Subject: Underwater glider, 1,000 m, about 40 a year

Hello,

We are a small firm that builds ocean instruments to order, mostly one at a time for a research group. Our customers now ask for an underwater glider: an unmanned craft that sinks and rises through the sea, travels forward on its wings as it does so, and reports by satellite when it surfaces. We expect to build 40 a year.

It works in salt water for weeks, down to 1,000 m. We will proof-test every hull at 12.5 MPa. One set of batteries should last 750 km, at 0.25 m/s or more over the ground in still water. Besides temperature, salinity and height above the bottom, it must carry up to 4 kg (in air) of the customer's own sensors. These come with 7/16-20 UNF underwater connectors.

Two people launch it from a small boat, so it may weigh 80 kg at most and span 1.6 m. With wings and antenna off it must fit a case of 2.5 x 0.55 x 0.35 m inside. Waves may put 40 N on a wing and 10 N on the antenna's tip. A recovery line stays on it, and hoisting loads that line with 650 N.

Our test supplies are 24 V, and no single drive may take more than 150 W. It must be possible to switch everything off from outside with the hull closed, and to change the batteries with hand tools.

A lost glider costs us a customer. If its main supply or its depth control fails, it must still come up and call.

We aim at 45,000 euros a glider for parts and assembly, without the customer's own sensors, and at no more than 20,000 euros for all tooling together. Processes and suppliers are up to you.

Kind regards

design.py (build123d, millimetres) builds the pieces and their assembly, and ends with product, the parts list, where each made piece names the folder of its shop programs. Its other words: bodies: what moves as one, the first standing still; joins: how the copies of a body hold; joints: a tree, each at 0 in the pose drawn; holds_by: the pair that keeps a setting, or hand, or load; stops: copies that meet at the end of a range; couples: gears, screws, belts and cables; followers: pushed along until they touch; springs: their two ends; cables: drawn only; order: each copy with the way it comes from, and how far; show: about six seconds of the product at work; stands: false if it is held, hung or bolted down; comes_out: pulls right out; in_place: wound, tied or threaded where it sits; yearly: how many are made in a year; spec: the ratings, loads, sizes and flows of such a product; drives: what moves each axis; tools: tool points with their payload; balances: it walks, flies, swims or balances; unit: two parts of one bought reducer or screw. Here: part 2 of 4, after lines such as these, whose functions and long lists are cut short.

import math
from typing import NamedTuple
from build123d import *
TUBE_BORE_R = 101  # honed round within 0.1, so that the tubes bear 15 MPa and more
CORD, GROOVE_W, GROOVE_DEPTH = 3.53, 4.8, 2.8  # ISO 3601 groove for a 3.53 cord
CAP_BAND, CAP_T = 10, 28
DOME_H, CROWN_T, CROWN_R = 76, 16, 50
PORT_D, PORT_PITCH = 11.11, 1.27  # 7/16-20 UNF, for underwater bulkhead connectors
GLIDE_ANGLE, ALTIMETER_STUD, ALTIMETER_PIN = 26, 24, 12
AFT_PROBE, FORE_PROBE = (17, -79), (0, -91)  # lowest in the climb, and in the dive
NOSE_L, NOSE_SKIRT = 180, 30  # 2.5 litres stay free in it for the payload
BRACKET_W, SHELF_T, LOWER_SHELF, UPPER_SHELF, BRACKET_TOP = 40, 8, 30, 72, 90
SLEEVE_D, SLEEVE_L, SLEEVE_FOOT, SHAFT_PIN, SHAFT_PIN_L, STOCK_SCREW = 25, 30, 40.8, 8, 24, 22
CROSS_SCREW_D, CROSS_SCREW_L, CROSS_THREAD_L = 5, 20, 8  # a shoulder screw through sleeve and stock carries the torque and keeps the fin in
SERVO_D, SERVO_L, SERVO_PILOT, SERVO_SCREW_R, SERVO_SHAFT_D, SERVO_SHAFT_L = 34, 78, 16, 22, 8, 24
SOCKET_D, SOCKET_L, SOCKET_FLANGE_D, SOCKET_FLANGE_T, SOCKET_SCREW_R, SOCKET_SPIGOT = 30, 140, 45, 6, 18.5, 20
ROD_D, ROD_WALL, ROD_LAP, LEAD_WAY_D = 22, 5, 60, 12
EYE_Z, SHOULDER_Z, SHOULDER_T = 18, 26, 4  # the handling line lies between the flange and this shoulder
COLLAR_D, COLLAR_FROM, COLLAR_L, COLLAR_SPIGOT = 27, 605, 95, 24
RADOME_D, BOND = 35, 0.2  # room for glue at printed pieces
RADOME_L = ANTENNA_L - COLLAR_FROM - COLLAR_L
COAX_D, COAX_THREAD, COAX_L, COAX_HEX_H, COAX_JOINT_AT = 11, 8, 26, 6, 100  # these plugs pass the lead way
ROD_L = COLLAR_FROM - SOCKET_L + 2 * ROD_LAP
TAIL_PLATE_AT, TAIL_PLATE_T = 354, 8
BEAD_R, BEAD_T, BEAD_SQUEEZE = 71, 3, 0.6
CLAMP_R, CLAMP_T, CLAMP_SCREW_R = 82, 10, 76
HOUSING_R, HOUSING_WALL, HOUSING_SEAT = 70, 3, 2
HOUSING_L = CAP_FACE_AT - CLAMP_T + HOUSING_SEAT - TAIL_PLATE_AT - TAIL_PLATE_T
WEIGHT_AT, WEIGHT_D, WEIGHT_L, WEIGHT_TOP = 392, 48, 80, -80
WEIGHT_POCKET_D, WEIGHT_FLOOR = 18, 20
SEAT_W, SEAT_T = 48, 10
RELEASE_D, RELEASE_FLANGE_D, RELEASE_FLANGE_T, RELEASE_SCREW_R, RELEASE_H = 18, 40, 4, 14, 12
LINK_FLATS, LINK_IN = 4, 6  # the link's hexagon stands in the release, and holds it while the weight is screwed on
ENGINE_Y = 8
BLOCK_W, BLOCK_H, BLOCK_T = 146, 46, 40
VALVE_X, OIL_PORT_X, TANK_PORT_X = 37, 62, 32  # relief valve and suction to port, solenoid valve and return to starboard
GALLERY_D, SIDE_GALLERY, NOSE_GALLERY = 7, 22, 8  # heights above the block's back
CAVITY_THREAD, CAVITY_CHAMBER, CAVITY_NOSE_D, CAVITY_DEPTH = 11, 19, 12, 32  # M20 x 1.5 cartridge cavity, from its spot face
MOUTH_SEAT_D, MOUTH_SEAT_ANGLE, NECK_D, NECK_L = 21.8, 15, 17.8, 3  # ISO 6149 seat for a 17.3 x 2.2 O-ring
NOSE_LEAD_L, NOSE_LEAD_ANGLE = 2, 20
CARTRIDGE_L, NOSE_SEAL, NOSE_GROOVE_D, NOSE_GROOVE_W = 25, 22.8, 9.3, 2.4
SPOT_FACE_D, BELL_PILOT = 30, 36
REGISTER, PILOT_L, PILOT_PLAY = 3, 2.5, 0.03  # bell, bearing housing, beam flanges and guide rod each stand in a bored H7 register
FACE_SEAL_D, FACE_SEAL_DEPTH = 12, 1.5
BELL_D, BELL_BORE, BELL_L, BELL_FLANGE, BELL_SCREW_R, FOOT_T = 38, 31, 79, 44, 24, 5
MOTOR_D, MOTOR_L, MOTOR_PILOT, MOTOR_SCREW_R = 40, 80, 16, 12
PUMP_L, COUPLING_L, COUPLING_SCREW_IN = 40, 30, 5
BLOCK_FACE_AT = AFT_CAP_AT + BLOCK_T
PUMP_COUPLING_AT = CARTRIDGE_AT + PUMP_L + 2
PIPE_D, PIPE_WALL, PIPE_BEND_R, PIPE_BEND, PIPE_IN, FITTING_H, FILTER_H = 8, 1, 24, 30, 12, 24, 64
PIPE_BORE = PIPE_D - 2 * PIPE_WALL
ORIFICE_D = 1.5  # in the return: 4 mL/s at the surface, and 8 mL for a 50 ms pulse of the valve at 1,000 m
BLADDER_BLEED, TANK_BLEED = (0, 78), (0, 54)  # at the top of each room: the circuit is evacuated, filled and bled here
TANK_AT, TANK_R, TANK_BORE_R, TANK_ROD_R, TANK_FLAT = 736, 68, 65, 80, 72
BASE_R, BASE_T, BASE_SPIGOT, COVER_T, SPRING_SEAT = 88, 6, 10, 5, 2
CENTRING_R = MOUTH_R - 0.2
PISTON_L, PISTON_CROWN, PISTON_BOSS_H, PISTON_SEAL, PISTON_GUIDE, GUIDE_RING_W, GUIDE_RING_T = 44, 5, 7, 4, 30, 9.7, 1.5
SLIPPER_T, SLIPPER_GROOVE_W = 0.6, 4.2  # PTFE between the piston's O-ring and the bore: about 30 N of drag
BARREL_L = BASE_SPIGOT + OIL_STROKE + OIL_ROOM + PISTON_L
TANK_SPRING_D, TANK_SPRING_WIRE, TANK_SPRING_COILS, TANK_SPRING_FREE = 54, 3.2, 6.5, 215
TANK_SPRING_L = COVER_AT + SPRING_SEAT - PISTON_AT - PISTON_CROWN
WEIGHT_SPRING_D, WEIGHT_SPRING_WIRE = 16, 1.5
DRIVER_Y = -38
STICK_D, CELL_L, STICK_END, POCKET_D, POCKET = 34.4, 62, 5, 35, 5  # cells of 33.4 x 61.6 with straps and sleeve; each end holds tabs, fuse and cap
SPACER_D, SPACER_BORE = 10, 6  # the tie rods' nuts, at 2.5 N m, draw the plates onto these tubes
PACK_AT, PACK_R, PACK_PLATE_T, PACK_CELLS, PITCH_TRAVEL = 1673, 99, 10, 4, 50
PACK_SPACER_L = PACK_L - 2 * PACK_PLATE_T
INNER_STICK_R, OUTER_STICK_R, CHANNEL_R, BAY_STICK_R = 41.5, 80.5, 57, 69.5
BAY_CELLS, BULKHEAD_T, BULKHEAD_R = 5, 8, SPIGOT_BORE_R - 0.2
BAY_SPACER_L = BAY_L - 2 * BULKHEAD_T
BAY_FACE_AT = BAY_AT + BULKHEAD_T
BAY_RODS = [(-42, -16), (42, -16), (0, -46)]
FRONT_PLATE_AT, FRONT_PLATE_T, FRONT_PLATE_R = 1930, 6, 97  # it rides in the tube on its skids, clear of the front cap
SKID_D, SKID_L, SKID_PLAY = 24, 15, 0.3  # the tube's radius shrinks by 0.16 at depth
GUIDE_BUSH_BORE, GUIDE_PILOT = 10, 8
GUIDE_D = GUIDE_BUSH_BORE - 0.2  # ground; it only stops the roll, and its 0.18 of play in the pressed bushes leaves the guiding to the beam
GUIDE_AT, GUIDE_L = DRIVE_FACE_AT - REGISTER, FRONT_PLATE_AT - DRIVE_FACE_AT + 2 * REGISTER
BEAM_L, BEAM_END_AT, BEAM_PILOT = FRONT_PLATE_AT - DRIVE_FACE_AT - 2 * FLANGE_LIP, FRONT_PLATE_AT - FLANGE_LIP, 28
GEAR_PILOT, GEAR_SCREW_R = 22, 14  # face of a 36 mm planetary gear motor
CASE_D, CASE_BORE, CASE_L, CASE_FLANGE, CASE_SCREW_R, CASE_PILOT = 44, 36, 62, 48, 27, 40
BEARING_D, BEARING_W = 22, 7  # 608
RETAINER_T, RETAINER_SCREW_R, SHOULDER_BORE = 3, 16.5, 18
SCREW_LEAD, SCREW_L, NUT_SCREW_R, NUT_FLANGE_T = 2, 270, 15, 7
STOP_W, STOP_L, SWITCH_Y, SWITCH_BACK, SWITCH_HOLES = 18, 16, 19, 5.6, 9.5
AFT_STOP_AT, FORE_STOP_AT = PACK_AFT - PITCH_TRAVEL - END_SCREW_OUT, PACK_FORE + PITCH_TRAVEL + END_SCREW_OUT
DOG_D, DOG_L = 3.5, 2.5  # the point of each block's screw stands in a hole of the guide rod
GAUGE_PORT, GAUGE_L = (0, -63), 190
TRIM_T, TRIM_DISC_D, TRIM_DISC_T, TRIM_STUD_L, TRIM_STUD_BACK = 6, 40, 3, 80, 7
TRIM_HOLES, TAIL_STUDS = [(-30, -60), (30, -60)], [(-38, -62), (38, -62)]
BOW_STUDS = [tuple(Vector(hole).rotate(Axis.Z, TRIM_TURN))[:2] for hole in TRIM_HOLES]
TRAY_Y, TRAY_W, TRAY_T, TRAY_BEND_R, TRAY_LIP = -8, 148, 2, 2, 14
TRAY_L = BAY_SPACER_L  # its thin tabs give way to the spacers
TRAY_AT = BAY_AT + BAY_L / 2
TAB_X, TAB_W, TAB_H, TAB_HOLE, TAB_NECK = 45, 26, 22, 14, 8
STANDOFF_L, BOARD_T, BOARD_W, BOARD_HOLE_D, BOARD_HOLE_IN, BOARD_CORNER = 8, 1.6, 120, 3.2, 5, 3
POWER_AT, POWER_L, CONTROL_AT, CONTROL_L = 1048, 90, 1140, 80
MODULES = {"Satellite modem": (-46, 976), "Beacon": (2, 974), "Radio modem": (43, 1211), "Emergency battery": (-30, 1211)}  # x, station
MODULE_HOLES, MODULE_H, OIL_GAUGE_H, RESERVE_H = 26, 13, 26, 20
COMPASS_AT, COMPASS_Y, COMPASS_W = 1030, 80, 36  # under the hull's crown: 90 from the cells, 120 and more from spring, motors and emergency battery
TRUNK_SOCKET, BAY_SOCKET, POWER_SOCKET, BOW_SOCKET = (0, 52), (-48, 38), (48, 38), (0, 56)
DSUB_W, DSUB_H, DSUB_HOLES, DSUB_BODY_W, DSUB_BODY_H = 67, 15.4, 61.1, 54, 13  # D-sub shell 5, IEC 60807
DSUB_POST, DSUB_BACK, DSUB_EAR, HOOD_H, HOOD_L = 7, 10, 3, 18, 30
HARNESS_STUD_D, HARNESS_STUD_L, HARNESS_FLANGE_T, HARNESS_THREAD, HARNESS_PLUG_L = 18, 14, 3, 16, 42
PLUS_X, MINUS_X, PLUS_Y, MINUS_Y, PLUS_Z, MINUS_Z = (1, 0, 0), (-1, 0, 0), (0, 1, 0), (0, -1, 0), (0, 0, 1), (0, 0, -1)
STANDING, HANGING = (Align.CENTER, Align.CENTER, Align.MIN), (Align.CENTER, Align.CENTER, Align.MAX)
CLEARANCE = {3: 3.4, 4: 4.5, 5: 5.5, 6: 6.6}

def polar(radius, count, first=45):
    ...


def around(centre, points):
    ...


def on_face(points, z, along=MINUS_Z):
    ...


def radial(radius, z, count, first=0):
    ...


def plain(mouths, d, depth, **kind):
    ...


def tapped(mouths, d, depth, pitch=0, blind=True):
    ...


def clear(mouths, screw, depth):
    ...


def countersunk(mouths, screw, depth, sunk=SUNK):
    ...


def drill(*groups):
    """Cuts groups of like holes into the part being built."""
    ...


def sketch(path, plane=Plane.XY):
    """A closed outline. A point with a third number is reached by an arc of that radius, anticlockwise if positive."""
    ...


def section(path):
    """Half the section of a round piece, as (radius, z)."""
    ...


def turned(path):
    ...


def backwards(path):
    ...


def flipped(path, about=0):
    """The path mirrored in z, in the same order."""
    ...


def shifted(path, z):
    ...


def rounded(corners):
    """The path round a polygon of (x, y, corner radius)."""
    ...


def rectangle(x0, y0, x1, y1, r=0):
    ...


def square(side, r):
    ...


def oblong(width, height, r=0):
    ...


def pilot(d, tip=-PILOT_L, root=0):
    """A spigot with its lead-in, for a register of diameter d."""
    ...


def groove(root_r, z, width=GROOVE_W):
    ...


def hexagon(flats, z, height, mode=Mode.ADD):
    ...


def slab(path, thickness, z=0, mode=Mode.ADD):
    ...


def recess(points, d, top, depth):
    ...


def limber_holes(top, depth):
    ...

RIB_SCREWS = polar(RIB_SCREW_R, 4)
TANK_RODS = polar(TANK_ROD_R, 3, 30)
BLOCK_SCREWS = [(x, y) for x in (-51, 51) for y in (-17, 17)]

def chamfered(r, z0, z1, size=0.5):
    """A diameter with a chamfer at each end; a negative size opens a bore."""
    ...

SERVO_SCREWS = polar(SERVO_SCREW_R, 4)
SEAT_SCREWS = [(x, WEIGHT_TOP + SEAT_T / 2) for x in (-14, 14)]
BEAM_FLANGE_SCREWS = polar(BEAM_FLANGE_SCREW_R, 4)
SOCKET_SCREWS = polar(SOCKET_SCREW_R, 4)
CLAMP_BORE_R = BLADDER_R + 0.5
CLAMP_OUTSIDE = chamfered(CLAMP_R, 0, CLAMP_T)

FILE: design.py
CLAMP_HOUSING_SEAT = [(HOUSING_R + 0.5, CLAMP_T), (HOUSING_R + 0.2, CLAMP_T - 0.3), (HOUSING_R + 0.2, CLAMP_T - HOUSING_SEAT), (CLAMP_BORE_R + 1, CLAMP_T - HOUSING_SEAT), (CLAMP_BORE_R, CLAMP_T - HOUSING_SEAT - 1)]
CLAMP_BEAD_SEAT = [(BEAD_R + 1, 0), (BEAD_R + 1, BEAD_T - BEAD_SQUEEZE), (CLAMP_BORE_R + 0.5, BEAD_T - BEAD_SQUEEZE), (CLAMP_BORE_R, BEAD_T)]
CLAMP_HOLES = clear(on_face(polar(CLAMP_SCREW_R, 8, 0), CLAMP_T), 5, CLAMP_T)


def make_clamp_ring():
    with BuildPart() as ring:
        revolve(section(CLAMP_OUTSIDE + CLAMP_HOUSING_SEAT + backwards(CLAMP_BEAD_SEAT)), Axis.Z)
        drill(CLAMP_HOLES)
    return ring.part


FLOOD_HOLES = plain(radial(HOUSING_R, HOUSING_L - 14, 8, 22.5), 8, HOUSING_WALL + 1)


def make_bladder_housing():
    with BuildPart() as housing:
        Cylinder(HOUSING_R, HOUSING_L, align=STANDING)
        Hole(HOUSING_R - HOUSING_WALL)
        drill(FLOOD_HOLES)
    return housing.part


SEAT_BACK = TAIL_PLATE_AT + TAIL_PLATE_T - WEIGHT_AT
SEAT_OUTLINE = rounded([(-SEAT_W / 2, SEAT_BACK, 0), (SEAT_W / 2, SEAT_BACK, 0), (SEAT_W / 2, SEAT_W / 2, 20), (-SEAT_W / 2, SEAT_W / 2, 20)])
RELEASE_SCREWS = polar(RELEASE_SCREW_R, 2, 0)
SEAT_HOLES = [plain(on_face([(0, 0)], SEAT_T), RELEASE_D, SEAT_T), tapped(on_face(RELEASE_SCREWS, SEAT_T), 4, SEAT_T, blind=False)]
SEAT_BACK_HOLES = tapped([((x, SEAT_BACK, SEAT_T / 2), PLUS_Y) for x, _ in SEAT_SCREWS], 5, 10)


def make_weight_seat():
    """z points down, y forward."""
    with BuildPart() as seat:
        slab(SEAT_OUTLINE, SEAT_T)
        drill(*SEAT_HOLES, SEAT_BACK_HOLES)
    return seat.part


WEIGHT_ROUND = 19
WEIGHT_HEAD = [(WEIGHT_D / 2 - 0.5, 0), (WEIGHT_D / 2, 0.5)]
WEIGHT_CUP_R, WEIGHT_CUP_DEPTH = RELEASE_FLANGE_D / 2 + 0.3, RELEASE_FLANGE_T + 0.5  # the release's flange centres it
WEIGHT_CUP = [(WEIGHT_CUP_R + 0.3, 0), (WEIGHT_CUP_R, 0.3), (WEIGHT_CUP_R, WEIGHT_CUP_DEPTH), (WEIGHT_POCKET_D / 2, WEIGHT_CUP_DEPTH)]
WEIGHT_DOME = [(WEIGHT_D / 2, WEIGHT_L - WEIGHT_ROUND), (WEIGHT_D / 2 - WEIGHT_ROUND, WEIGHT_L, WEIGHT_ROUND)]
WEIGHT_THREAD = tapped(on_face([(0, 0)], WEIGHT_FLOOR, PLUS_Z), 6, 10)
WEIGHT_SPRING_L = WEIGHT_FLOOR - RELEASE_FLANGE_T


def make_drop_weight():
    with BuildPart() as weight:
        revolve(section([(0, WEIGHT_CUP_DEPTH), *backwards(WEIGHT_CUP[:-1]), *WEIGHT_HEAD, *WEIGHT_DOME, (0, WEIGHT_L)]), Axis.Z)
        recess([(0, 0)], WEIGHT_POCKET_D, WEIGHT_FLOOR, WEIGHT_FLOOR)
        drill(WEIGHT_THREAD)
    return weight.part


def sleeve(outer, inner, length):
    with BuildPart() as tube:
        Cylinder(outer / 2, length, align=STANDING)
        Hole(inner / 2)
    return tube.part


def make_weight_spring():
    return sleeve(WEIGHT_SPRING_D, WEIGHT_SPRING_D - 2 * WEIGHT_SPRING_WIRE, WEIGHT_SPRING_L)


# ---------------------------------------------------------------- antenna

SOCKET_FOOT = [(SOCKET_SPIGOT / 2 - 0.8, -SOCKET_SPIGOT), (SOCKET_SPIGOT / 2 - 0.02, 0.8 - SOCKET_SPIGOT), (SOCKET_SPIGOT / 2 - 0.02, 0), (SOCKET_FLANGE_D / 2, 0)]
SHOULDER_END = SHOULDER_Z + SHOULDER_T
SOCKET_WAIST = [(SOCKET_FLANGE_D / 2, SOCKET_FLANGE_T), (SOCKET_D / 2, SOCKET_FLANGE_T), (SOCKET_D / 2, SHOULDER_Z), (SOCKET_FLANGE_D / 2, SHOULDER_Z)]
SOCKET_BODY = [(SOCKET_FLANGE_D / 2, SHOULDER_END - 1), (SOCKET_FLANGE_D / 2 - 0.5, SHOULDER_END), (SOCKET_D / 2, SHOULDER_END), (SOCKET_D / 2, SOCKET_L - 4), (SOCKET_D / 2 - 1.5, SOCKET_L)]
SOCKET_SEAT = [(ROD_D / 2 + 0.6, SOCKET_L), (ROD_D / 2 + 0.1, SOCKET_L - 0.5), (ROD_D / 2 + 0.1, SOCKET_L - ROD_LAP), (LEAD_WAY_D / 2, SOCKET_L - ROD_LAP)]
SOCKET_HOLES = clear(on_face(SOCKET_SCREWS, SOCKET_FLANGE_T), 3, SOCKET_FLANGE_T)
SOCKET_KEY_HOLES = plain(on_face(SOCKET_SCREWS, SHOULDER_END), 5.8, SHOULDER_T)  # the screws and their key pass the shoulder


def make_antenna_socket():
    with BuildPart() as socket:
        revolve(section([(LEAD_WAY_D / 2, -SOCKET_SPIGOT), *SOCKET_FOOT, *SOCKET_WAIST, *SOCKET_BODY, *SOCKET_SEAT]), Axis.Z)
        drill(SOCKET_KEY_HOLES, SOCKET_HOLES)
    return socket.part


def make_antenna_rod():
    return sleeve(ROD_D, ROD_D - 2 * ROD_WALL, ROD_L)


def make_antenna_collar():
    with BuildPart() as collar:
        Cylinder(COLLAR_D / 2, COLLAR_L, align=STANDING)
        Cylinder(COLLAR_SPIGOT / 2 - BOND, COLLAR_L + COLLAR_SPIGOT, align=STANDING)
        rims = collar.edges().filter_by(GeomType.CIRCLE).sort_by(Axis.Z)
        chamfer([rims[0], rims[-1]], 0.8)
        Cylinder(ROD_D / 2 + BOND, ROD_LAP, align=STANDING, mode=Mode.SUBTRACT)
        Hole(LEAD_WAY_D / 2)
        drill(plain(radial(COLLAR_D / 2, COLLAR_L - 8, 1, 90), 3, 10))  # lets the rod flood and drain
    return collar.part


def make_radome():
    """The potted aerial and its glue fill it, so no air is left for the sea to crush."""
    r, inner = RADOME_D / 2, COLLAR_SPIGOT / 2
    wall = [(inner, 0), (COLLAR_D / 2 + 0.5, 0), (r, 10, 15), (r, RADOME_L - r), (0, RADOME_L, r), (0, RADOME_L - r + inner), (inner, RADOME_L - r, -inner)]
    with BuildPart() as radome:
        revolve(section(wall), Axis.Z)
    return radome.part


# ---------------------------------------------------------------- buoyancy engine

CAVITIES = [(-VALVE_X, 0), (0, 0), (VALVE_X, 0)]  # solenoid valve, pump, relief valve
BELL_SCREWS = polar(BELL_SCREW_R, 4)
GALLERY_MOUTHS = [((-BLOCK_W / 2, 0, SIDE_GALLERY), PLUS_X), ((BLOCK_W / 2, 0, SIDE_GALLERY), MINUS_X), ((BLOCK_W / 2, 0, NOSE_GALLERY), MINUS_X)]
GALLERY_PLUG_HOLES = tapped(GALLERY_MOUTHS, 8, 9, 1)
GALLERIES = [plain(GALLERY_MOUTHS[:1], GALLERY_D, BLOCK_W / 2 - VALVE_X), plain(GALLERY_MOUTHS[1:], GALLERY_D, BLOCK_W / 2 - 5.2, blind=True)]  # return; suction and relief
SPOT_FACE = BLOCK_T - REGISTER
CHAMBER_FLOOR = SPOT_FACE - CAVITY_CHAMBER
CAVITY_THREADS = tapped(on_face(CAVITIES, SPOT_FACE), 20, CAVITY_THREAD, 1.5, blind=False)
MOUTH_SEAT = [(MOUTH_SEAT_D / 2, SPOT_FACE), (10, SPOT_FACE - (MOUTH_SEAT_D / 2 - 10) / math.tan(math.radians(MOUTH_SEAT_ANGLE)))]
NOSE_LEAD = [(CAVITY_NOSE_D / 2 + NOSE_LEAD_L * math.tan(math.radians(NOSE_LEAD_ANGLE)), CHAMBER_FLOOR), (CAVITY_NOSE_D / 2, CHAMBER_FLOOR - NOSE_LEAD_L)]
BLOCK_HOLES = [
    tapped(on_face([(-OIL_PORT_X, 0), (OIL_PORT_X, 0)], BLOCK_T), 10, 10, 1),
    plain(on_face([(-OIL_PORT_X, 0), (OIL_PORT_X, 0)], BLOCK_T), PIPE_BORE, BLOCK_T - SIDE_GALLERY + 3, blind=True),
    plain(on_face(CAVITIES[:2], BLOCK_T), 5, BLOCK_T),
    tapped(on_face(BELL_SCREWS, BLOCK_T), 4, 9),
    clear(on_face(BLOCK_SCREWS, BLOCK_T), 5, BLOCK_T),
]


def make_valve_block():
    with BuildPart() as block:
        Box(BLOCK_W, BLOCK_H, BLOCK_T, align=STANDING)
        recess(CAVITIES[::2], SPOT_FACE_D, BLOCK_T, REGISTER)
        recess(CAVITIES[1:2], BELL_PILOT, BLOCK_T, REGISTER)
        recess(CAVITIES, CAVITY_THREADS[0].drill_d, SPOT_FACE, CAVITY_CHAMBER)
        recess(CAVITIES, CAVITY_NOSE_D, SPOT_FACE, CAVITY_DEPTH)
        for (wide, top), (narrow, foot) in (MOUTH_SEAT, NOSE_LEAD):
            with Locations(*[(x, y, foot) for x, y in CAVITIES]):
                Cone(narrow, wide, top - foot, align=STANDING, mode=Mode.SUBTRACT)
        recess(CAVITIES[:2], FACE_SEAL_D, FACE_SEAL_DEPTH, FACE_SEAL_DEPTH)
        drill(CAVITY_THREADS, *BLOCK_HOLES, GALLERY_PLUG_HOLES, *GALLERIES)
    return block.part


def lantern_outside(d, length, flange):
    """A hollow drum on a foot, which is milled square."""
    corner = flange * 2 / 3
    return [(corner, 0), (corner, FOOT_T), (d / 2, FOOT_T), (d / 2, length - 0.5), (d / 2 - 0.5, length)]


def key_holes(d, coupling_z):
    """Ways for the key to the coupling's set screws."""
    return plain([((0, d / 2, coupling_z + z), MINUS_Y) for z in (COUPLING_SCREW_IN, COUPLING_L - COUPLING_SCREW_IN)], 6, 6)


MOTOR_SCREWS = polar(MOTOR_SCREW_R, 4)
BELL_OUTSIDE = lantern_outside(BELL_D, BELL_L, BELL_FLANGE)
BELL_INSIDE = [(BELL_BORE / 2 + 0.5, -PILOT_L), (BELL_BORE / 2, 0.5 - PILOT_L), (BELL_BORE / 2, BELL_L - FOOT_T), (MOTOR_PILOT / 2, BELL_L - FOOT_T), (MOTOR_PILOT / 2, BELL_L)]
BELL_FOOT_HOLES = clear(on_face(BELL_SCREWS, FOOT_T), 4, FOOT_T)
BELL_MOTOR_HOLES = clear(on_face(MOTOR_SCREWS, BELL_L), 3, FOOT_T)
BELL_KEY_HOLES = key_holes(BELL_D, PUMP_COUPLING_AT - BLOCK_FACE_AT)


def make_pump_bell():
    with BuildPart() as bell:
        revolve(section(pilot(BELL_PILOT) + BELL_OUTSIDE + backwards(BELL_INSIDE)), Axis.Z)
        Box(BELL_FLANGE, BELL_FLANGE, 2 * BELL_L, mode=Mode.INTERSECT)
        drill(BELL_FOOT_HOLES, BELL_MOTOR_HOLES, BELL_KEY_HOLES)
    return bell.part


def pipe_legs(length):
    """The three straights of a pipe that steps inward from the valve block to the reservoir."""
    a, last = math.radians(PIPE_BEND), 30
    slant = (OIL_PORT_X - TANK_PORT_X - 2 * PIPE_BEND_R * (1 - math.cos(a))) / math.sin(a)
    return length - last - slant * math.cos(a) - 2 * PIPE_BEND_R * math.sin(a), slant, last


def oil_pipe(length):
    first, slant, last = pipe_legs(length)
    with BuildPart() as pipe:
        with BuildLine(Plane.XZ):
            leg = Line((0, 0), (0, first))
            for turn, run in ((-PIPE_BEND, slant), (PIPE_BEND, last)):
                bend = JernArc(leg @ 1, leg % 1, PIPE_BEND_R, turn)
                leg = Line(bend @ 1, bend @ 1 + (bend % 1) * run)
        with BuildSketch():
            Circle(PIPE_D / 2)
            Circle(PIPE_D / 2 - PIPE_WALL, mode=Mode.SUBTRACT)
        sweep()
    return pipe.part


SUCTION_PIPE_L = TANK_AT - BLOCK_FACE_AT - 2 * (FITTING_H - PIPE_IN)
RETURN_PIPE_L = SUCTION_PIPE_L - FILTER_H + FITTING_H  # the filter is in the return, where it does not starve the pump


def make_return_pipe():
    return oil_pipe(RETURN_PIPE_L)


def make_suction_pipe():
    return oil_pipe(SUCTION_PIPE_L)


def three_flats(radius):
    """A disc with three flats, past which the harness runs."""
    half = math.degrees(math.acos(TANK_FLAT / radius))
    return [p for a in (90, 210, 330) for p in ((*polar(radius, 1, a - half)[0], radius), polar(radius, 1, a + half)[0])]


TANK_GROOVE_R, BASE_GROOVE = TANK_BORE_R - GROOVE_DEPTH, BASE_T + 2
BASE_OUTSIDE = [(BASE_R, 0), (BASE_R, BASE_T), (TANK_BORE_R - 0.04, BASE_T), (TANK_BORE_R - 0.04, BASE_T + BASE_SPIGOT - 1), (TANK_BORE_R - 0.5, BASE_T + BASE_SPIGOT)]
TANK_PORTS = [(-TANK_PORT_X, ENGINE_Y), (TANK_PORT_X, ENGINE_Y)]
DRIVER_SCREWS = [(-23, DRIVER_Y), (23, DRIVER_Y)]
BASE_HOLES = [
    clear(on_face(TANK_RODS, 0, PLUS_Z), 6, BASE_T),
    tapped(on_face([*TANK_PORTS, TANK_BLEED], 0, PLUS_Z), 10, BASE_T + BASE_SPIGOT, 1, blind=False),
    tapped(on_face(DRIVER_SCREWS, 0, PLUS_Z), 3, 8),
]


def make_tank_base():
    with BuildPart() as base:
        slab(three_flats(BASE_R), BASE_T)
        revolve(section([(0, BASE_T), *BASE_OUTSIDE[2:], (0, BASE_T + BASE_SPIGOT)]), Axis.Z)
        groove(TANK_GROOVE_R, BASE_GROOVE)
        drill(*BASE_HOLES)
    return base.part


BARREL_INSIDE = [(TANK_BORE_R + 1, 0), (TANK_BORE_R, 2), (TANK_BORE_R, BARREL_L - 3.5), (TANK_BORE_R + 1, BARREL_L)]  # lead-ins for the base and the piston


def make_tank_barrel():
    with BuildPart() as barrel:
        revolve(section([(TANK_R, 0), (TANK_R, BARREL_L), *backwards(BARREL_INSIDE)]), Axis.Z)
    return barrel.part


PISTON_OUTSIDE = chamfered(TANK_BORE_R - 0.25, 0, PISTON_L, 1)
PISTON_SKIRT_R, PISTON_BOSS_D = 59, TANK_SPRING_D - 2 * TANK_SPRING_WIRE - 1
PISTON_GROOVE_R = TANK_BORE_R - SLIPPER_T - 3.1  # 12 % of squeeze under the slipper
GUIDE_GROOVE_R = TANK_BORE_R - GUIDE_RING_T - 0.05
PISTON_THREAD = tapped(on_face([(0, 0)], PISTON_CROWN + PISTON_BOSS_H), 3, 6.5)


def make_tank_piston():
    boss_top = PISTON_CROWN + PISTON_BOSS_H
    cup = [(PISTON_SKIRT_R, PISTON_L), (PISTON_SKIRT_R, PISTON_CROWN), (PISTON_BOSS_D / 2, PISTON_CROWN), (PISTON_BOSS_D / 2, boss_top), (0, boss_top)]
    with BuildPart() as piston:
        revolve(section([(0, 0), *PISTON_OUTSIDE, *cup]), Axis.Z)
        groove(PISTON_GROOVE_R, PISTON_SEAL, SLIPPER_GROOVE_W)
        groove(GUIDE_GROOVE_R, PISTON_GUIDE, GUIDE_RING_W)
        drill(PISTON_THREAD)
    return piston.part


OIL_GAUGE_SCREWS = [(-MODULE_HOLES / 2, 0), (MODULE_HOLES / 2, 0)]
COVER_HOLES = [clear(on_face(TANK_RODS, 0, PLUS_Z), 6, COVER_T), clear(on_face(OIL_GAUGE_SCREWS, 0, PLUS_Z), 3, COVER_T), plain(on_face([(0, 0)], 0, PLUS_Z), 6.6, COVER_T)]
COVER_WINDOWS = (polar(52, 6, 0), 22)  # they vent the piston's back


def make_tank_cover():
    with BuildPart() as cover:
        slab(three_flats(CENTRING_R), COVER_T)
        recess([(0, 0)], TANK_SPRING_D + 1, SPRING_SEAT, SPRING_SEAT)
        recess(*COVER_WINDOWS, COVER_T, COVER_T)
        drill(*COVER_HOLES)
    return cover.part


def make_tank_spring():
    return sleeve(TANK_SPRING_D, TANK_SPRING_D - 2 * TANK_SPRING_WIRE, TANK_SPRING_L)


# ---------------------------------------------------------------- batteries and pitch drive

PACK_STICKS = polar(INNER_STICK_R, 7, 270) + polar(OUTER_STICK_R, 14, 0)
CHANNELS = polar(CHANNEL_R, 7, 90)  # the gaps between the two rings of sticks
SCREW_WAY, GUIDE_WAY, LEAD_WAY = CHANNELS[0], CHANNELS[2], CHANNELS[5]
PACK_RODS = [CHANNELS[k] for k in (1, 3, 4, 6)]
NUT_SCREWS = around(SCREW_WAY, polar(NUT_SCREW_R, 4))
BEAM_BUSH_D = 34
PACK_WINDOWS = (PACK_STICKS[7:], 20)  # they lighten the floors of the outer pockets
PACK_PLATE_HOLES = [
    plain(on_face([GUIDE_WAY, LEAD_WAY], PACK_PLATE_T), 12, PACK_PLATE_T, fit=True),
    plain(on_face([SCREW_WAY], PACK_PLATE_T), 14, PACK_PLATE_T),
    clear(on_face(PACK_RODS, PACK_PLATE_T), 5, PACK_PLATE_T),
    tapped(on_face(NUT_SCREWS + [GAUGE_PORT], PACK_PLATE_T), 4, PACK_PLATE_T, blind=False),
]


def make_pack_plate():
    with BuildPart() as plate:
        Cylinder(PACK_R, PACK_PLATE_T, align=STANDING)
        Hole(BEAM_BUSH_D / 2)
        recess(PACK_STICKS, POCKET_D, PACK_PLATE_T, POCKET)
        recess(*PACK_WINDOWS, PACK_PLATE_T, PACK_PLATE_T)
        drill(*PACK_PLATE_HOLES)
    return plate.part


BAY_STICKS = polar(BAY_STICK_R, 12, 210)[:5] + [(-18, -28), (18, -28)]
BAY_WINDOW = rounded([(-28, -6, 6), (28, -6, 6), (28, 18, 6), (76, 18, 6), (52, 54, 20), (22, 80, 20), (-22, 80, 20), (-52, 54, 20), (-76, 18, 6), (-28, 18, 6)])
TRAY_SCREWS = [(x, TRAY_Y + TAB_HOLE) for x in (-TAB_X, TAB_X)]
BAY_PLATE_HOLES = [clear(on_face(RIB_SCREWS + TRAY_SCREWS, BULKHEAD_T), 4, BULKHEAD_T), clear(on_face(BAY_RODS, BULKHEAD_T), 5, BULKHEAD_T), limber_holes(BULKHEAD_T, BULKHEAD_T)]


def make_bay_plate():
    with BuildPart() as plate:
        Cylinder(BULKHEAD_R, BULKHEAD_T, align=STANDING)
        slab(BAY_WINDOW, BULKHEAD_T, mode=Mode.SUBTRACT)
        recess(BAY_STICKS, POCKET_D, BULKHEAD_T, POCKET)
        drill(*BAY_PLATE_HOLES)
    return plate.part


def spacer_outside(length):
    return chamfered(SPACER_D / 2, 0, length, 0.3)


def spacer(length):
    return turned([(SPACER_BORE / 2, 0), *spacer_outside(length), (SPACER_BORE / 2, length)])


def make_pack_spacer():
    return spacer(PACK_SPACER_L)


def make_bay_spacer():
    return spacer(BAY_SPACER_L)


GEAR_SCREWS = around(SCREW_WAY, polar(GEAR_SCREW_R, 4))
CASE_SCREWS = polar(CASE_SCREW_R, 4)
LEAD_WINDOW = (-43, 4)
DRIVE_PLATE_WINDOWS = [([(56, -4), (-36, -48), (36, -48)], 34), ([LEAD_WINDOW], 20)]
# Registers, all bored in one set-up: place, diameter, depth
DRIVE_PLATE_REGISTERS = [(SCREW_WAY, CASE_PILOT, REGISTER), (GUIDE_WAY, GUIDE_PILOT, REGISTER), (SCREW_WAY, GEAR_PILOT, BULKHEAD_T), ((0, 0), BEAM_PILOT, BULKHEAD_T)]
DRIVE_PLATE_HOLES = [
    clear(on_face([*RIB_SCREWS, GUIDE_WAY], BULKHEAD_T), 4, BULKHEAD_T),
    clear(on_face(GEAR_SCREWS, BULKHEAD_T), 3, BULKHEAD_T),
    clear(on_face([GAUGE_PORT], BULKHEAD_T), 5, BULKHEAD_T),
    tapped(on_face(around(SCREW_WAY, CASE_SCREWS) + BEAM_FLANGE_SCREWS, BULKHEAD_T), 4, BULKHEAD_T, blind=False),
    plain(on_face([BAY_SOCKET, POWER_SOCKET], BULKHEAD_T), HARNESS_STUD_D + 0.5, BULKHEAD_T),
    limber_holes(BULKHEAD_T, BULKHEAD_T),
]


def bulkhead(radius, thickness, windows, registers, side, holes):
    """The registers open upward if side is 1, and downward if it is -1."""
    with BuildPart() as plate:
        Cylinder(radius, thickness, align=STANDING)
        for points, d in windows:
            recess(points, d, thickness, thickness)
        for point, d, depth in registers:
            recess([point], d, thickness if side > 0 else depth, depth)
        drill(*holes)
    return plate.part


def make_drive_plate():
    return bulkhead(BULKHEAD_R, BULKHEAD_T, DRIVE_PLATE_WINDOWS, DRIVE_PLATE_REGISTERS, 1, DRIVE_PLATE_HOLES)


SKIDS = polar(TUBE_BORE_R - SKID_PLAY - SKID_D / 2, 4)
TRUNK_WINDOW, LIMIT_WINDOW = (47, 37), (-47, 37)
FRONT_PLATE_WINDOWS = [([TRUNK_WINDOW, LIMIT_WINDOW, (60, -12)], 42)]
FRONT_PLATE_REGISTERS = [(GUIDE_WAY, GUIDE_PILOT, REGISTER), ((0, 0), BEAM_PILOT, FRONT_PLATE_T)]
BOW_STUD_HOLES = tapped(on_face(BOW_STUDS, FRONT_PLATE_T), 6, FRONT_PLATE_T, blind=False)
FRONT_PLATE_HOLES = [
    clear(on_face([GUIDE_WAY], FRONT_PLATE_T), 4, FRONT_PLATE_T),
    plain(on_face([BOW_SOCKET], FRONT_PLATE_T), HARNESS_STUD_D + 0.5, FRONT_PLATE_T),
    BOW_STUD_HOLES,
    tapped(on_face(SKIDS, FRONT_PLATE_T), 5, FRONT_PLATE_T, blind=False),
    tapped(on_face([FORE_PROBE], FRONT_PLATE_T), 3, FRONT_PLATE_T, blind=False),
    tapped(on_face(BEAM_FLANGE_SCREWS, FRONT_PLATE_T), 4, FRONT_PLATE_T, blind=False),
]


def make_front_plate():
    return bulkhead(FRONT_PLATE_R, FRONT_PLATE_T, FRONT_PLATE_WINDOWS, FRONT_PLATE_REGISTERS, -1, FRONT_PLATE_HOLES)


SKID_OUTSIDE = [(SKID_D / 2 - 4, 0), (SKID_D / 2, 7), (SKID_D / 2, SKID_L - 2), (SKID_D / 2 - 1, SKID_L)]


def make_skid():
    """Its cone lifts the beam's end as the fore tube is slid on."""
    with BuildPart() as skid:
        revolve(section([(0, 0), *SKID_OUTSIDE, (0, SKID_L)]), Axis.Z)
        Hole(CLEARANCE[5] / 2)
    return skid.part


TRIM_OUTLINE = [(68, -38), (-68, -38), (-68, -48), (68, -48, 83.5)]
TRIM_HOLE_D = CLEARANCE[6]

def make_trim_weight():
    with BuildPart() as weight:
        slab(TRIM_OUTLINE, TRIM_T)
        recess(TRIM_HOLES, TRIM_HOLE_D, TRIM_T, TRIM_T)
    return weight.part


def make_trim_disc():
    return sleeve(TRIM_DISC_D, TRIM_HOLE_D, TRIM_DISC_T)


RETAINER_SCREWS = polar(RETAINER_SCREW_R, 4)
CASE_SHOULDER = CASE_L - 2 * BEARING_W
CASE_OUTSIDE = lantern_outside(CASE_D, CASE_L, CASE_FLANGE)
CASE_SEAT = [(BEARING_D / 2 + 0.5, CASE_L), (BEARING_D / 2, CASE_L - 0.5), (BEARING_D / 2, CASE_SHOULDER), (SHOULDER_BORE / 2, CASE_SHOULDER)]
CASE_ROOM = [(CASE_BORE / 2 + 0.5, -PILOT_L), (CASE_BORE / 2, 0.5 - PILOT_L), (CASE_BORE / 2, CASE_SHOULDER - 4), (SHOULDER_BORE / 2, CASE_SHOULDER - 4)]
CASE_FOOT_HOLES = clear(on_face(CASE_SCREWS, FOOT_T), 4, FOOT_T)
CASE_RETAINER_HOLES = tapped(on_face(RETAINER_SCREWS, CASE_L), 3, 8)
PITCH_COUPLING_Z = 4
CASE_KEY_HOLES = key_holes(CASE_D, PITCH_COUPLING_Z)


def make_bearing_housing():
    with BuildPart() as housing:
        revolve(section(pilot(CASE_PILOT) + CASE_OUTSIDE + CASE_SEAT + backwards(CASE_ROOM)), Axis.Z)
        Box(CASE_FLANGE, CASE_FLANGE, 2 * CASE_L, mode=Mode.INTERSECT)
        drill(CASE_FOOT_HOLES, CASE_RETAINER_HOLES, CASE_KEY_HOLES)
    return housing.part


def make_bearing_retainer():
    with BuildPart() as retainer:
        Cylinder(CASE_D / 2, RETAINER_T, align=STANDING)
        Hole(SHOULDER_BORE / 2)
        recess(RETAINER_SCREWS, CLEARANCE[3], RETAINER_T, RETAINER_T)
    return retainer.part


GUIDE_HOLES = tapped([((0, 0, 0), PLUS_Z), ((0, 0, GUIDE_L), MINUS_Z)], 4, 13)
GUIDE_END = [*pilot(GUIDE_PILOT, 0, REGISTER + 1), (GUIDE_D / 2, REGISTER + 3.5)]  # a 20 degree cone leads the bushes on
DOG_HOLES = plain([((0, -GUIDE_D / 2, s - GUIDE_AT), PLUS_Y) for s in (AFT_STOP_AT - STOP_L / 2, FORE_STOP_AT + STOP_L / 2)], DOG_D + 0.1, DOG_L + 1, blind=True)


def make_guide_rod():
    with BuildPart() as rod:
        revolve(section([(0, 0), *GUIDE_END, *backwards(flipped(GUIDE_END, GUIDE_L / 2)), (0, GUIDE_L)]), Axis.Z)
        drill(GUIDE_HOLES, DOG_HOLES)
    return rod.part


STOP_OUTLINE = rectangle(-STOP_W / 2, -12, STOP_W / 2, 30, 2)
STOP_BORE = plain(on_face([(0, 0)], 0), GUIDE_D + 0.1, STOP_L)
STOP_SCREW_HOLE = tapped([((0, -12, -STOP_L / 2), PLUS_Y)], 5, 8, blind=False)
END_SCREW_HOLE = tapped(on_face([(-3, 13)], -STOP_L, PLUS_Z), 4, STOP_L, blind=False)
STOP_SWITCH_HOLES = tapped([((STOP_W / 2, SWITCH_Y + y, -SWITCH_BACK), MINUS_X) for y in (-SWITCH_HOLES / 2, SWITCH_HOLES / 2)], 2, 5)


def make_stop_block():
    with BuildPart() as block:
        slab(STOP_OUTLINE, STOP_L, -STOP_L)
        drill(STOP_BORE, END_SCREW_HOLE, STOP_SCREW_HOLE, STOP_SWITCH_HOLES)
    return block.part


# ---------------------------------------------------------------- electronics


def board_holes(length):
    return [(x * (BOARD_W / 2 - BOARD_HOLE_IN), y * (length / 2 - BOARD_HOLE_IN)) for x in (-1, 1) for y in (-1, 1)]


STANDOFFS = around((0, TRAY_AT - POWER_AT), board_holes(POWER_L)) + around((0, TRAY_AT - CONTROL_AT), board_holes(CONTROL_L))
MODULE_SCREWS = [(x + dx, TRAY_AT - s) for x, s in MODULES.values() for dx in (-MODULE_HOLES / 2, MODULE_HOLES / 2)]
TRAY_LEAD_HOLE, TRAY_LEAD_HOLE_D, CLINCH_D = (56, 122), 12, 5.4


def channel(width, height):
    """The section of sheet with both edges bent up."""
    outer, inner = width / 2, width / 2 - TRAY_T
    return rounded([(-outer, height, 0), (-outer, 0, TRAY_BEND_R + TRAY_T), (outer, 0, TRAY_BEND_R + TRAY_T), (outer, height, 0),
                    (inner, height, 0), (inner, TRAY_T, TRAY_BEND_R), (-inner, TRAY_T, TRAY_BEND_R), (-inner, height, 0)])


def make_tray():
    """z is up, y points aft."""
    with BuildPart() as tray:
        extrude(sketch(channel(TRAY_W, TRAY_LIP), Plane.XZ), amount=TRAY_L / 2 - TAB_NECK, both=True)
        for x in (-TAB_X, TAB_X):
            extrude(sketch(channel(TRAY_L, TAB_H), Plane.YZ.offset(x)), amount=TAB_W / 2, both=True)
        recess(STANDOFFS + MODULE_SCREWS, CLEARANCE[3], TRAY_T, TRAY_T)
        recess([TRAY_LEAD_HOLE], TRAY_LEAD_HOLE_D, TRAY_T, TRAY_T)
        drill(plain([((x, TRAY_L / 2, TAB_HOLE), MINUS_Y) for x in (-TAB_X, TAB_X)], CLINCH_D, TRAY_L))
    return tray.part


PANEL_SIDE = [(44, 36, 3), (68, 56, 3), (56, 68, 3)]
PANEL_TOP = PANEL_SIDE[-1][1]
SHELF_L = COMPASS_AT + COMPASS_W / 2 - BAY_FACE_AT
DSUB_SCREWS = [(-DSUB_HOLES / 2, 0), (DSUB_HOLES / 2, 0)]
TRUNK_SCREWS = around(TRUNK_SOCKET, DSUB_SCREWS)
PANEL_CUTOUT = shifted(oblong(DSUB_BODY_W + 0.5, DSUB_BODY_H + 0.5, 1.5), TRUNK_SOCKET[1])
PANEL_HOLES = [(RIB_SCREWS[:2], CLEARANCE[4]), (TRUNK_SCREWS, 3.2)]
SHELF_HOLES = clear([((x, COMPASS_Y, COMPASS_AT - BAY_FACE_AT), MINUS_Y) for x in (-MODULE_HOLES / 2, MODULE_HOLES / 2)], 3, TRAY_T)


def make_socket_panel():
    """It lies under the two upper rib screws, and its shelf reaches forward to carry the compass."""
    under = COMPASS_Y - TRAY_T
    shelf = rounded([(PANEL_TOP, 0, 0), (COMPASS_Y, 0, TRAY_BEND_R + TRAY_T), (COMPASS_Y, SHELF_L, 0), (under, SHELF_L, 0), (under, TRAY_T, TRAY_BEND_R), (PANEL_TOP, TRAY_T, 0)])
    with BuildPart() as panel:
        slab(rounded(PANEL_SIDE + [(-x, y, r) for x, y, r in reversed(PANEL_SIDE)]), TRAY_T)
        extrude(sketch(shelf, Plane.YZ), amount=COMPASS_W / 2, both=True)
        slab(PANEL_CUTOUT, TRAY_T, mode=Mode.SUBTRACT)
        for points, d in PANEL_HOLES:
            recess(points, d, TRAY_T, TRAY_T)
        drill(SHELF_HOLES)
    return panel.part


def board(length):
    with BuildPart() as laminate:
        with BuildSketch():
            RectangleRounded(BOARD_W, length, BOARD_CORNER)
            with Locations(*board_holes(length)):
                Circle(BOARD_HOLE_D / 2, mode=Mode.SUBTRACT)
        extrude(amount=BOARD_T)
    return laminate.part


def make_power_board():
    return board(POWER_L)


def make_control_board():
    return board(CONTROL_L)


# ---------------------------------------------------------------- standard parts

KEY = {2: 1.5, 3: 2.5, 4: 3, 5: 4, 6: 5}
SMALL_KEY = {3: 2, 4: 2.5, 5: 3, 6: 4}


def shank(d, length):
    return [(0, -length), (0.39 * d, -length), (d / 2, 0.11 * d - length)]


def socket_screw(path, key, depth):
    with BuildPart() as screw:
        revolve(section(path), Axis.Z)
        hexagon(key, path[-1][1] - depth, depth, Mode.SUBTRACT)
    return screw.part


def make_cap_screw(d, length):  # ISO 4762
    r = {2: 3.8, 3: 5.5, 4: 7, 5: 8.5, 6: 10}[d] / 2
    return socket_screw([*shank(d, length), (d / 2, 0), (r, 0), (r, 0.9 * d), (0.9 * r, d), (0, d)], KEY[d], 0.55 * d)


def make_countersunk_screw(d, length):  # ISO 10642
    return socket_screw([*shank(d, length), (d / 2, -0.62 * d), (1.12 * d, 0), (0, 0)], SMALL_KEY[d], 0.44 * d)


def make_button_screw(d, length):  # ISO 7380
    r = {3: 5.7, 4: 7.6, 5: 9.5, 6: 10.5}[d] / 2
    return socket_screw([*shank(d, length), (d / 2, 0), (r, 0), (r, 0.08 * d), (0.42 * d, 0.55 * d, d), (0, 0.55 * d)], SMALL_KEY[d], 0.33 * d)


def make_set_screw(d, length):  # ISO 4026
    return socket_screw([*shank(d, length), (d / 2, 0), (0, 0)], d / 2, d / 2)


def make_dog_screw(d, length):  # ISO 4028
    return socket_screw([(0, -length), (DOG_D / 2, -length), (DOG_D / 2, DOG_L - length), *shank(d, length - DOG_L)[1:], (d / 2, 0), (0, 0)], d / 2, d / 2)


def make_shoulder_screw():  # ISO 7379 form
    r = CROSS_SCREW_D / 2 - 0.01
    return socket_screw([*shank(4, CROSS_SCREW_L + CROSS_THREAD_L), (2, -CROSS_SCREW_L), (r, -CROSS_SCREW_L), (r, 0), (4.5, 0), (4.5, 3.6), (4.1, 4), (0, 4)], 2.5, 2.4)


def make_threaded_rod(d, length):
    return turned([*shank(d, length), (d / 2, 0), (0, 0)])


def make_nut(d, flats, height):
    with BuildPart() as nut:
        hexagon(flats, 0, height)
        revolve(section([(0, 0), (flats / 2, 0), (flats / 2 + height / 2, height / 2), (flats / 2, height), (0, height)]), Axis.Z, mode=Mode.INTERSECT)
        Hole(d / 2)
    return nut.part


def make_grooved_pin(d, length):  # ISO 8740, without its three grooves
    return turned([(0, 0), *chamfered(d / 2, 0, length, 0.3), (0, length)])


def make_o_ring(bore, cord):
    with BuildPart() as ring:
        Torus((bore + cord) / 2, cord / 2)
    return ring.part


def make_bush(bore, outer, length, flange_d, flange_t):
    r, tight, end = bore / 2 + 0.05, outer / 2 + 0.04, flange_t - length
    return turned([(outer / 2 - 0.3, end), (tight, end + 0.8), (tight, 0), (flange_d / 2, 0), (flange_d / 2, flange_t), *backwards(chamfered(r, end, flange_t, -0.3))])


def make_clinch_nut():
    return turned([(2, -0.9), (CLINCH_D / 2, -0.9), (CLINCH_D / 2, 0), (3.95, 0), (3.95, 2), (2, 2)])


def make_grommet():
    r = TRAY_LEAD_HOLE_D / 2
    return turned([(3, -2), (r + 2, -2), (r + 2, 0), (r, 0), (r, TRAY_T), (r + 2, TRAY_T), (r + 2, TRAY_T + 2), (3, TRAY_T + 2)])


def make_standoff():
    with BuildPart() as standoff:
        hexagon(5.5, 0, STANDOFF_L)
        Hole(1.5)
    return standoff.part


def make_screw_plug(d):  # DIN 908
    return socket_screw([*shank(d, 8), (d / 2, 0), (d / 2 + 2, 0), (d / 2 + 2, 3), (0, 3)], d / 2, d / 2)


# ---------------------------------------------------------------- bought units


def steps(z, *sizes):
    """Cylinders of (diameter, length), one on another from z up."""
    for d, length in sizes:
        with Locations((0, 0, z)):
            Cylinder(d / 2, length, align=STANDING)
        z += length


def flatted_shaft(d, inside, outside, flat_l):
    with BuildPart() as shaft:
        revolve(section([(0, -inside), *chamfered(d / 2, -inside, outside, 0.4), (0, outside)]), Axis.Z)
        slab(rectangle(-d, d / 2 - 1, d, d), flat_l, outside - flat_l, Mode.SUBTRACT)
    return shaft.part


def make_motor_shaft():
    return flatted_shaft(8, 7, 20, 15)


def make_gear_motor():
    with BuildPart() as motor:
        steps(-110.5, (32, 14), (35.8, 57), (36, 39.5), (GEAR_PILOT - 0.05, 2.5))  # encoder, motor, gearbox, pilot
        slab(rectangle(-7.5, -9.5, 7.5, -4.5), 4.5, -115)  # six-way plug
        recess([(0, 0)], 8.1, 2.5, 9.5)
        recess(polar(GEAR_SCREW_R, 4), 3, 0, 7)
    return motor.part


def make_pump_motor():
    with BuildPart() as motor:
        steps(-MOTOR_L, (MOTOR_D - 2, 8), (MOTOR_D, MOTOR_L - 8), (MOTOR_PILOT - 0.05, 2))
        recess([(0, 0)], 8.1, 2, 9)
        recess(MOTOR_SCREWS, 3, 0, 7)
    return motor.part


def cartridge_nose():
    """The part of a pump or valve that screws into an M20 x 1.5 cavity."""
    steps(-CARTRIDGE_L, (CAVITY_NOSE_D - 0.05, 7), (14, CARTRIDGE_L - 7 - CAVITY_THREAD), (20, CAVITY_THREAD - NECK_L), (NECK_D, NECK_L))
    groove(NOSE_GROOVE_D / 2, -NOSE_SEAL - NOSE_GROOVE_W / 2, NOSE_GROOVE_W)


def cartridge_ports():
    recess([(0, 0)], 5, 12 - CARTRIDGE_L, 12)
    drill(plain([((7, 0, SIDE_GALLERY - SPOT_FACE), MINUS_X)], 4, 14))


def make_pump():
    with BuildPart() as pump:
        cartridge_nose()
        hexagon(24, 0, 8)
        steps(8, (27, PUMP_L - 12), (18, 4))
        cartridge_ports()
        recess([(0, 0)], 6.1, PUMP_L, 10)
    return pump.part


def make_pump_shaft():
    return flatted_shaft(6, 10, 14, 12)


def make_solenoid_valve():
    with BuildPart() as valve:
        cartridge_nose()
        hexagon(24, 0, 9)
        steps(9, (28, 36), (16, 7))  # coil and its nut
        cartridge_ports()
    return valve.part


def make_relief_valve():
    with BuildPart() as valve:
        cartridge_nose()
        hexagon(24, 0, 12)
        steps(12, (18, 14), (8, 8))
        recess([(0, 0)], 5, 6 - CARTRIDGE_L, 6)
    return valve.part


def port_insert(way):
    """An M10 x 1 insert with a low, smooth head, on which the empty bladder may lie."""
    with BuildPart() as insert:
        steps(-12, (10, 12), (16, 2))
        fillet(insert.edges().sort_by(Axis.Z)[-1], 1.8)
        Hole(way / 2)
    return insert.part


def make_check_valve():
    return port_insert(3)


def make_restrictor():
    return port_insert(ORIFICE_D)


def make_bleed_valve():
    with BuildPart() as valve:
        steps(-8, (10, 8))
        hexagon(14, 0, 8)
        steps(8, (11, 4), (14, 12))  # nipple and its cap
    return valve.part


def make_hull_valve():
    """Its hexagon and hose nipple stand clear above the clamp ring."""
    with BuildPart() as valve:
        steps(-10, (10, 10), (16, 10))
        hexagon(14, 10, 6)
        steps(16, (8, 8))
    return valve.part


def pipe_end(height, body):
    """An M10 x 1 stud with a compression nut for the oil pipe."""
    with BuildPart() as fitting:
        steps(-8, (10, 8))
        hexagon(14, 0, 7)
        steps(7, *body)
        hexagon(14, height - 12, 12)
        recess([(0, 0)], PIPE_D, height, PIPE_IN)
        Hole(PIPE_BORE / 2)
    return fitting.part


def make_pipe_fitting():
    return pipe_end(FITTING_H, [(11, FITTING_H - 19)])


def make_filter():
    return pipe_end(FILTER_H, [(18, FILTER_H - 24), (11, 5)])


def make_coupling():
    with BuildPart() as coupling:
        steps(0, (20, 10), (19, 10), (20, 10))  # hub, spider, hub
        Hole(3)
        recess([(0, 0)], 8, COUPLING_L / 2, COUPLING_L / 2)
        drill(plain([((0, 10, z), MINUS_Y) for z in (COUPLING_SCREW_IN, COUPLING_L - COUPLING_SCREW_IN)], 4, 10))
    return coupling.part


def make_lead_screw():
    """From the bearings' aft face: coupling end, M8 x 1, journal, Tr12 x 2."""
    with BuildPart() as screw:
        steps(-26, (6, 14), (8, 12 + 2 * BEARING_W), (12, SCREW_L))
        chamfer(screw.edges().sort_by(Axis.Z)[-1], 1)
        slab(rectangle(-4, 2, 4, 4), 12, -26, Mode.SUBTRACT)
    return screw.part


def make_lead_nut():
    with BuildPart() as nut:
        steps(0, (40, NUT_FLANGE_T), (20, 17))
        Hole(6.1)
        recess(polar(NUT_SCREW_R, 4), CLEARANCE[4], NUT_FLANGE_T, NUT_FLANGE_T)
    return nut.part


def make_cell_stick(cells):
    seams = [0, *[STICK_END + k * CELL_L for k in range(1, cells)], cells * CELL_L + 2 * STICK_END]
    wall = [p for z0, z1 in zip(seams, seams[1:]) for p in chamfered(STICK_D / 2, z0, z1, 0.6)[z0 > 0:]]
    return turned([(0, 0), *wall, (0, seams[-1])])


def make_harness_socket():
    with BuildPart() as socket:
        steps(-HARNESS_STUD_L, (HARNESS_STUD_D, HARNESS_STUD_L), (22, HARNESS_FLANGE_T), (HARNESS_THREAD, 7))
    return socket.part


def screwed_plug(d, thread, length):
    """A cable plug whose coupling ring screws onto its socket."""
    return turned([(thread / 2, 0), (d / 2, 0), (d / 2, length - 8), (d / 2 - 2.5, length), (0, length), (0, 8), (thread / 2, 8)])


def make_harness_plug():
    return screwed_plug(19, HARNESS_THREAD, HARNESS_PLUG_L)


def make_trunk_socket():
    with BuildPart() as socket:
        slab(oblong(DSUB_BODY_W, DSUB_BODY_H, 2), DSUB_BACK, -DSUB_BACK)
        slab(oblong(DSUB_W, DSUB_H, 1), 1)
        slab(oblong(DSUB_BODY_W - 1.6, DSUB_BODY_H - 2, 2), DSUB_POST)  # shell, without its D shape
        with Locations(*DSUB_SCREWS):
            Cylinder(2.75, DSUB_POST, align=STANDING)
        recess(DSUB_SCREWS, 3, DSUB_POST, DSUB_POST)
    return socket.part


def make_trunk_plug():
    with BuildPart() as plug:
        slab(oblong(DSUB_W, DSUB_H, 1), DSUB_EAR)
        slab(oblong(DSUB_BODY_W, HOOD_H, 1.5), HOOD_L)
        slab(oblong(DSUB_BODY_W, DSUB_BODY_H, 2), 5.5, -5.5)
        slab(oblong(DSUB_BODY_W - 1.4, DSUB_BODY_H - 1.8, 2), 5.5, -5.5, Mode.SUBTRACT)
        recess(DSUB_SCREWS, CLEARANCE[3], DSUB_EAR, DSUB_EAR)
    return plug.part


def make_coax_plug():
    return screwed_plug(COAX_D, COAX_THREAD, COAX_L)


def make_coax_jack():
    with BuildPart() as jack:
        steps(-COAX_L, (COAX_D, COAX_L), (COAX_THREAD, 7))
        chamfer(jack.edges().sort_by(Axis.Z)[0], 2.5)
    return jack.part


def make_coax_connector():
    with BuildPart() as connector:
        steps(-13, (PORT_D, 13))
        hexagon(17, 0, COAX_HEX_H)
        steps(COAX_HEX_H, (COAX_THREAD, 7))
    return connector.part


def make_pack_socket():
    with BuildPart() as socket:
        steps(-15, (12, 15), (16, 14))
    return socket.part


def make_pitch_gauge():
    with BuildPart() as gauge:
        steps(-15, (5, 15), (13, GAUGE_L))
        recess([(0, 0)], 4.1, GAUGE_L, GAUGE_L - 20)
    return gauge.part


def make_pitch_gauge_rod():
    with BuildPart() as rod:
        steps(-6, (4, 6), (7, 3), (4, 137))
    return rod.part


def make_limit_switch():
    with BuildPart() as switch:
        slab(rectangle(-9.9, -2.9, 9.9, 7.3, 0.4), 6.4)
        for x in (-8, 0.8, 8):
            slab(rectangle(x - 0.25, -9.3, x + 0.25, -2.9), 3.2, 1.6)  # terminals
        recess([(-SWITCH_HOLES / 2, 0), (SWITCH_HOLES / 2, 0)], 2.35, 6.4, 6.4)
        drill(plain([((-2.5, 7.3, 3.2), MINUS_Y)], 2.1, 2.2))
    return switch.part


def make_limit_plunger():
    with BuildPart() as plunger:
        with Locations((-2.5, 7.5, 3.2)):
            Cylinder(1, 2.8, rotation=(90, 0, 0))
    return plunger.part


def make_servo():
    with BuildPart() as servo:
        steps(-SERVO_L, (SERVO_D, SERVO_L), (SERVO_PILOT - 0.05, 4))
        slab(square(BRACKET_W, 4), 4, -4)
        with Locations((-SERVO_D / 2, 0, 8 - SERVO_L)):
            Cylinder(5, 10, rotation=(0, 90, 0))  # cable gland
        recess(SERVO_SCREWS, CLEARANCE[3], 0, 4)
        recess([(0, 0)], 8.1, 4, 14)
    return servo.part


def make_servo_shaft():
    with BuildPart() as shaft:
        revolve(section([(0, -10), *chamfered(SERVO_SHAFT_D / 2 - 0.02, -10, SERVO_SHAFT_L, 0.4), (0, SERVO_SHAFT_L)]), Axis.Z)
        drill(plain([((SERVO_SHAFT_D / 2, 0, SLEEVE_FOOT + SHAFT_PIN - LOWER_SHELF), MINUS_X)], 3, SERVO_SHAFT_D))
    return shaft.part


RELEASE_HOLES = countersunk(on_face(RELEASE_SCREWS, -RELEASE_FLANGE_T, PLUS_Z), 4, RELEASE_FLANGE_T, sunk=0)


def make_release():
    with BuildPart() as release:
        steps(-RELEASE_FLANGE_T, (RELEASE_FLANGE_D, RELEASE_FLANGE_T), (RELEASE_D - 0.2, RELEASE_H))
        chamfer(release.edges().sort_by(Axis.Z)[-1], 2)
        hexagon(LINK_FLATS + 0.2, -RELEASE_FLANGE_T, RELEASE_FLANGE_T + LINK_IN, Mode.SUBTRACT)
        drill(RELEASE_HOLES)
    return release.part


def make_release_link():
    with BuildPart() as link:
        steps(-8, (6, 8), (9, 3))
        hexagon(LINK_FLATS, 0, WEIGHT_FLOOR + LINK_IN)
    return link.part


def make_connector():
    with BuildPart() as connector:
        steps(-13, (PORT_D, 13))
        hexagon(19, 0, 8)
        steps(8, (12, 14))
    return connector.part


def make_cable_plug():
    return turned([(6, 0), (8.5, 0), (8.5, 20), (4.5, 34), (0, 34), (0, 10), (6, 10)])


def make_pressure_sensor():
    with BuildPart() as sensor:
        steps(-10, (10, 10))
        hexagon(12, 0, 6)
        steps(6, (12, 22))
        recess([(0, 0)], 3, 28, 6)
    return sensor.part


def make_ctd():
    """Its pump draws water from ahead of the nose through the cell, and lets it out sideways."""
    reach = CAP_BAND + NOSE_L - DOME_H
    with BuildPart() as probe:
        steps(-13, (PORT_D, 13), (30, 42), (22, 14), (12, reach - 56))  # pump, cell, intake
        recess([(0, 0)], 7, reach, reach - 30)
        drill(plain([((0, 15, 35), MINUS_Y)], 6, 15))
    return probe.part


def make_altimeter():
    """A pin clocks it and a nut inside the cap draws it down, so its face looks straight down in the dive."""
    with BuildPart() as altimeter:
        steps(-ALTIMETER_STUD, (PORT_D, ALTIMETER_STUD), (30, 10), (20, 20))
        with Locations((0, -ALTIMETER_PIN, 0)):
            Cylinder(1.5, 4, align=HANGING)
        with Locations((0, -5, 35)):
            Cylinder(20, 24, rotation=(90 - GLIDE_ANGLE, 0, 0))
    return altimeter.part


def make_anode():
    with BuildPart() as anode:
        Cylinder(11, 14, align=STANDING)
        fillet(anode.edges().sort_by(Axis.Z)[-1], 3)
        with Locations((0, 0, 14)):
            CounterBoreHole(CLEARANCE[5] / 2, 5, 6)
    return anode.part


def make_module(width, length, height, holes=MODULE_HOLES):
    with BuildPart() as case:
        slab(oblong(width, length, 2), height)
        chamfer(case.edges().group_by(Axis.Z)[-1], 0.8)
        recess([(-holes / 2, 0), (holes / 2, 0)], 3, 7, 7)
    return case.part


def make_pump_driver():
    with BuildPart() as driver:
        slab(rectangle(-27, -18, 27, 18, 3), 3)
        slab(rectangle(-18, -18, 18, 18, 1), 15)
        recess([(x, 0) for x, _ in DRIVER_SCREWS], CLEARANCE[3], 3, 3)
    return driver.part
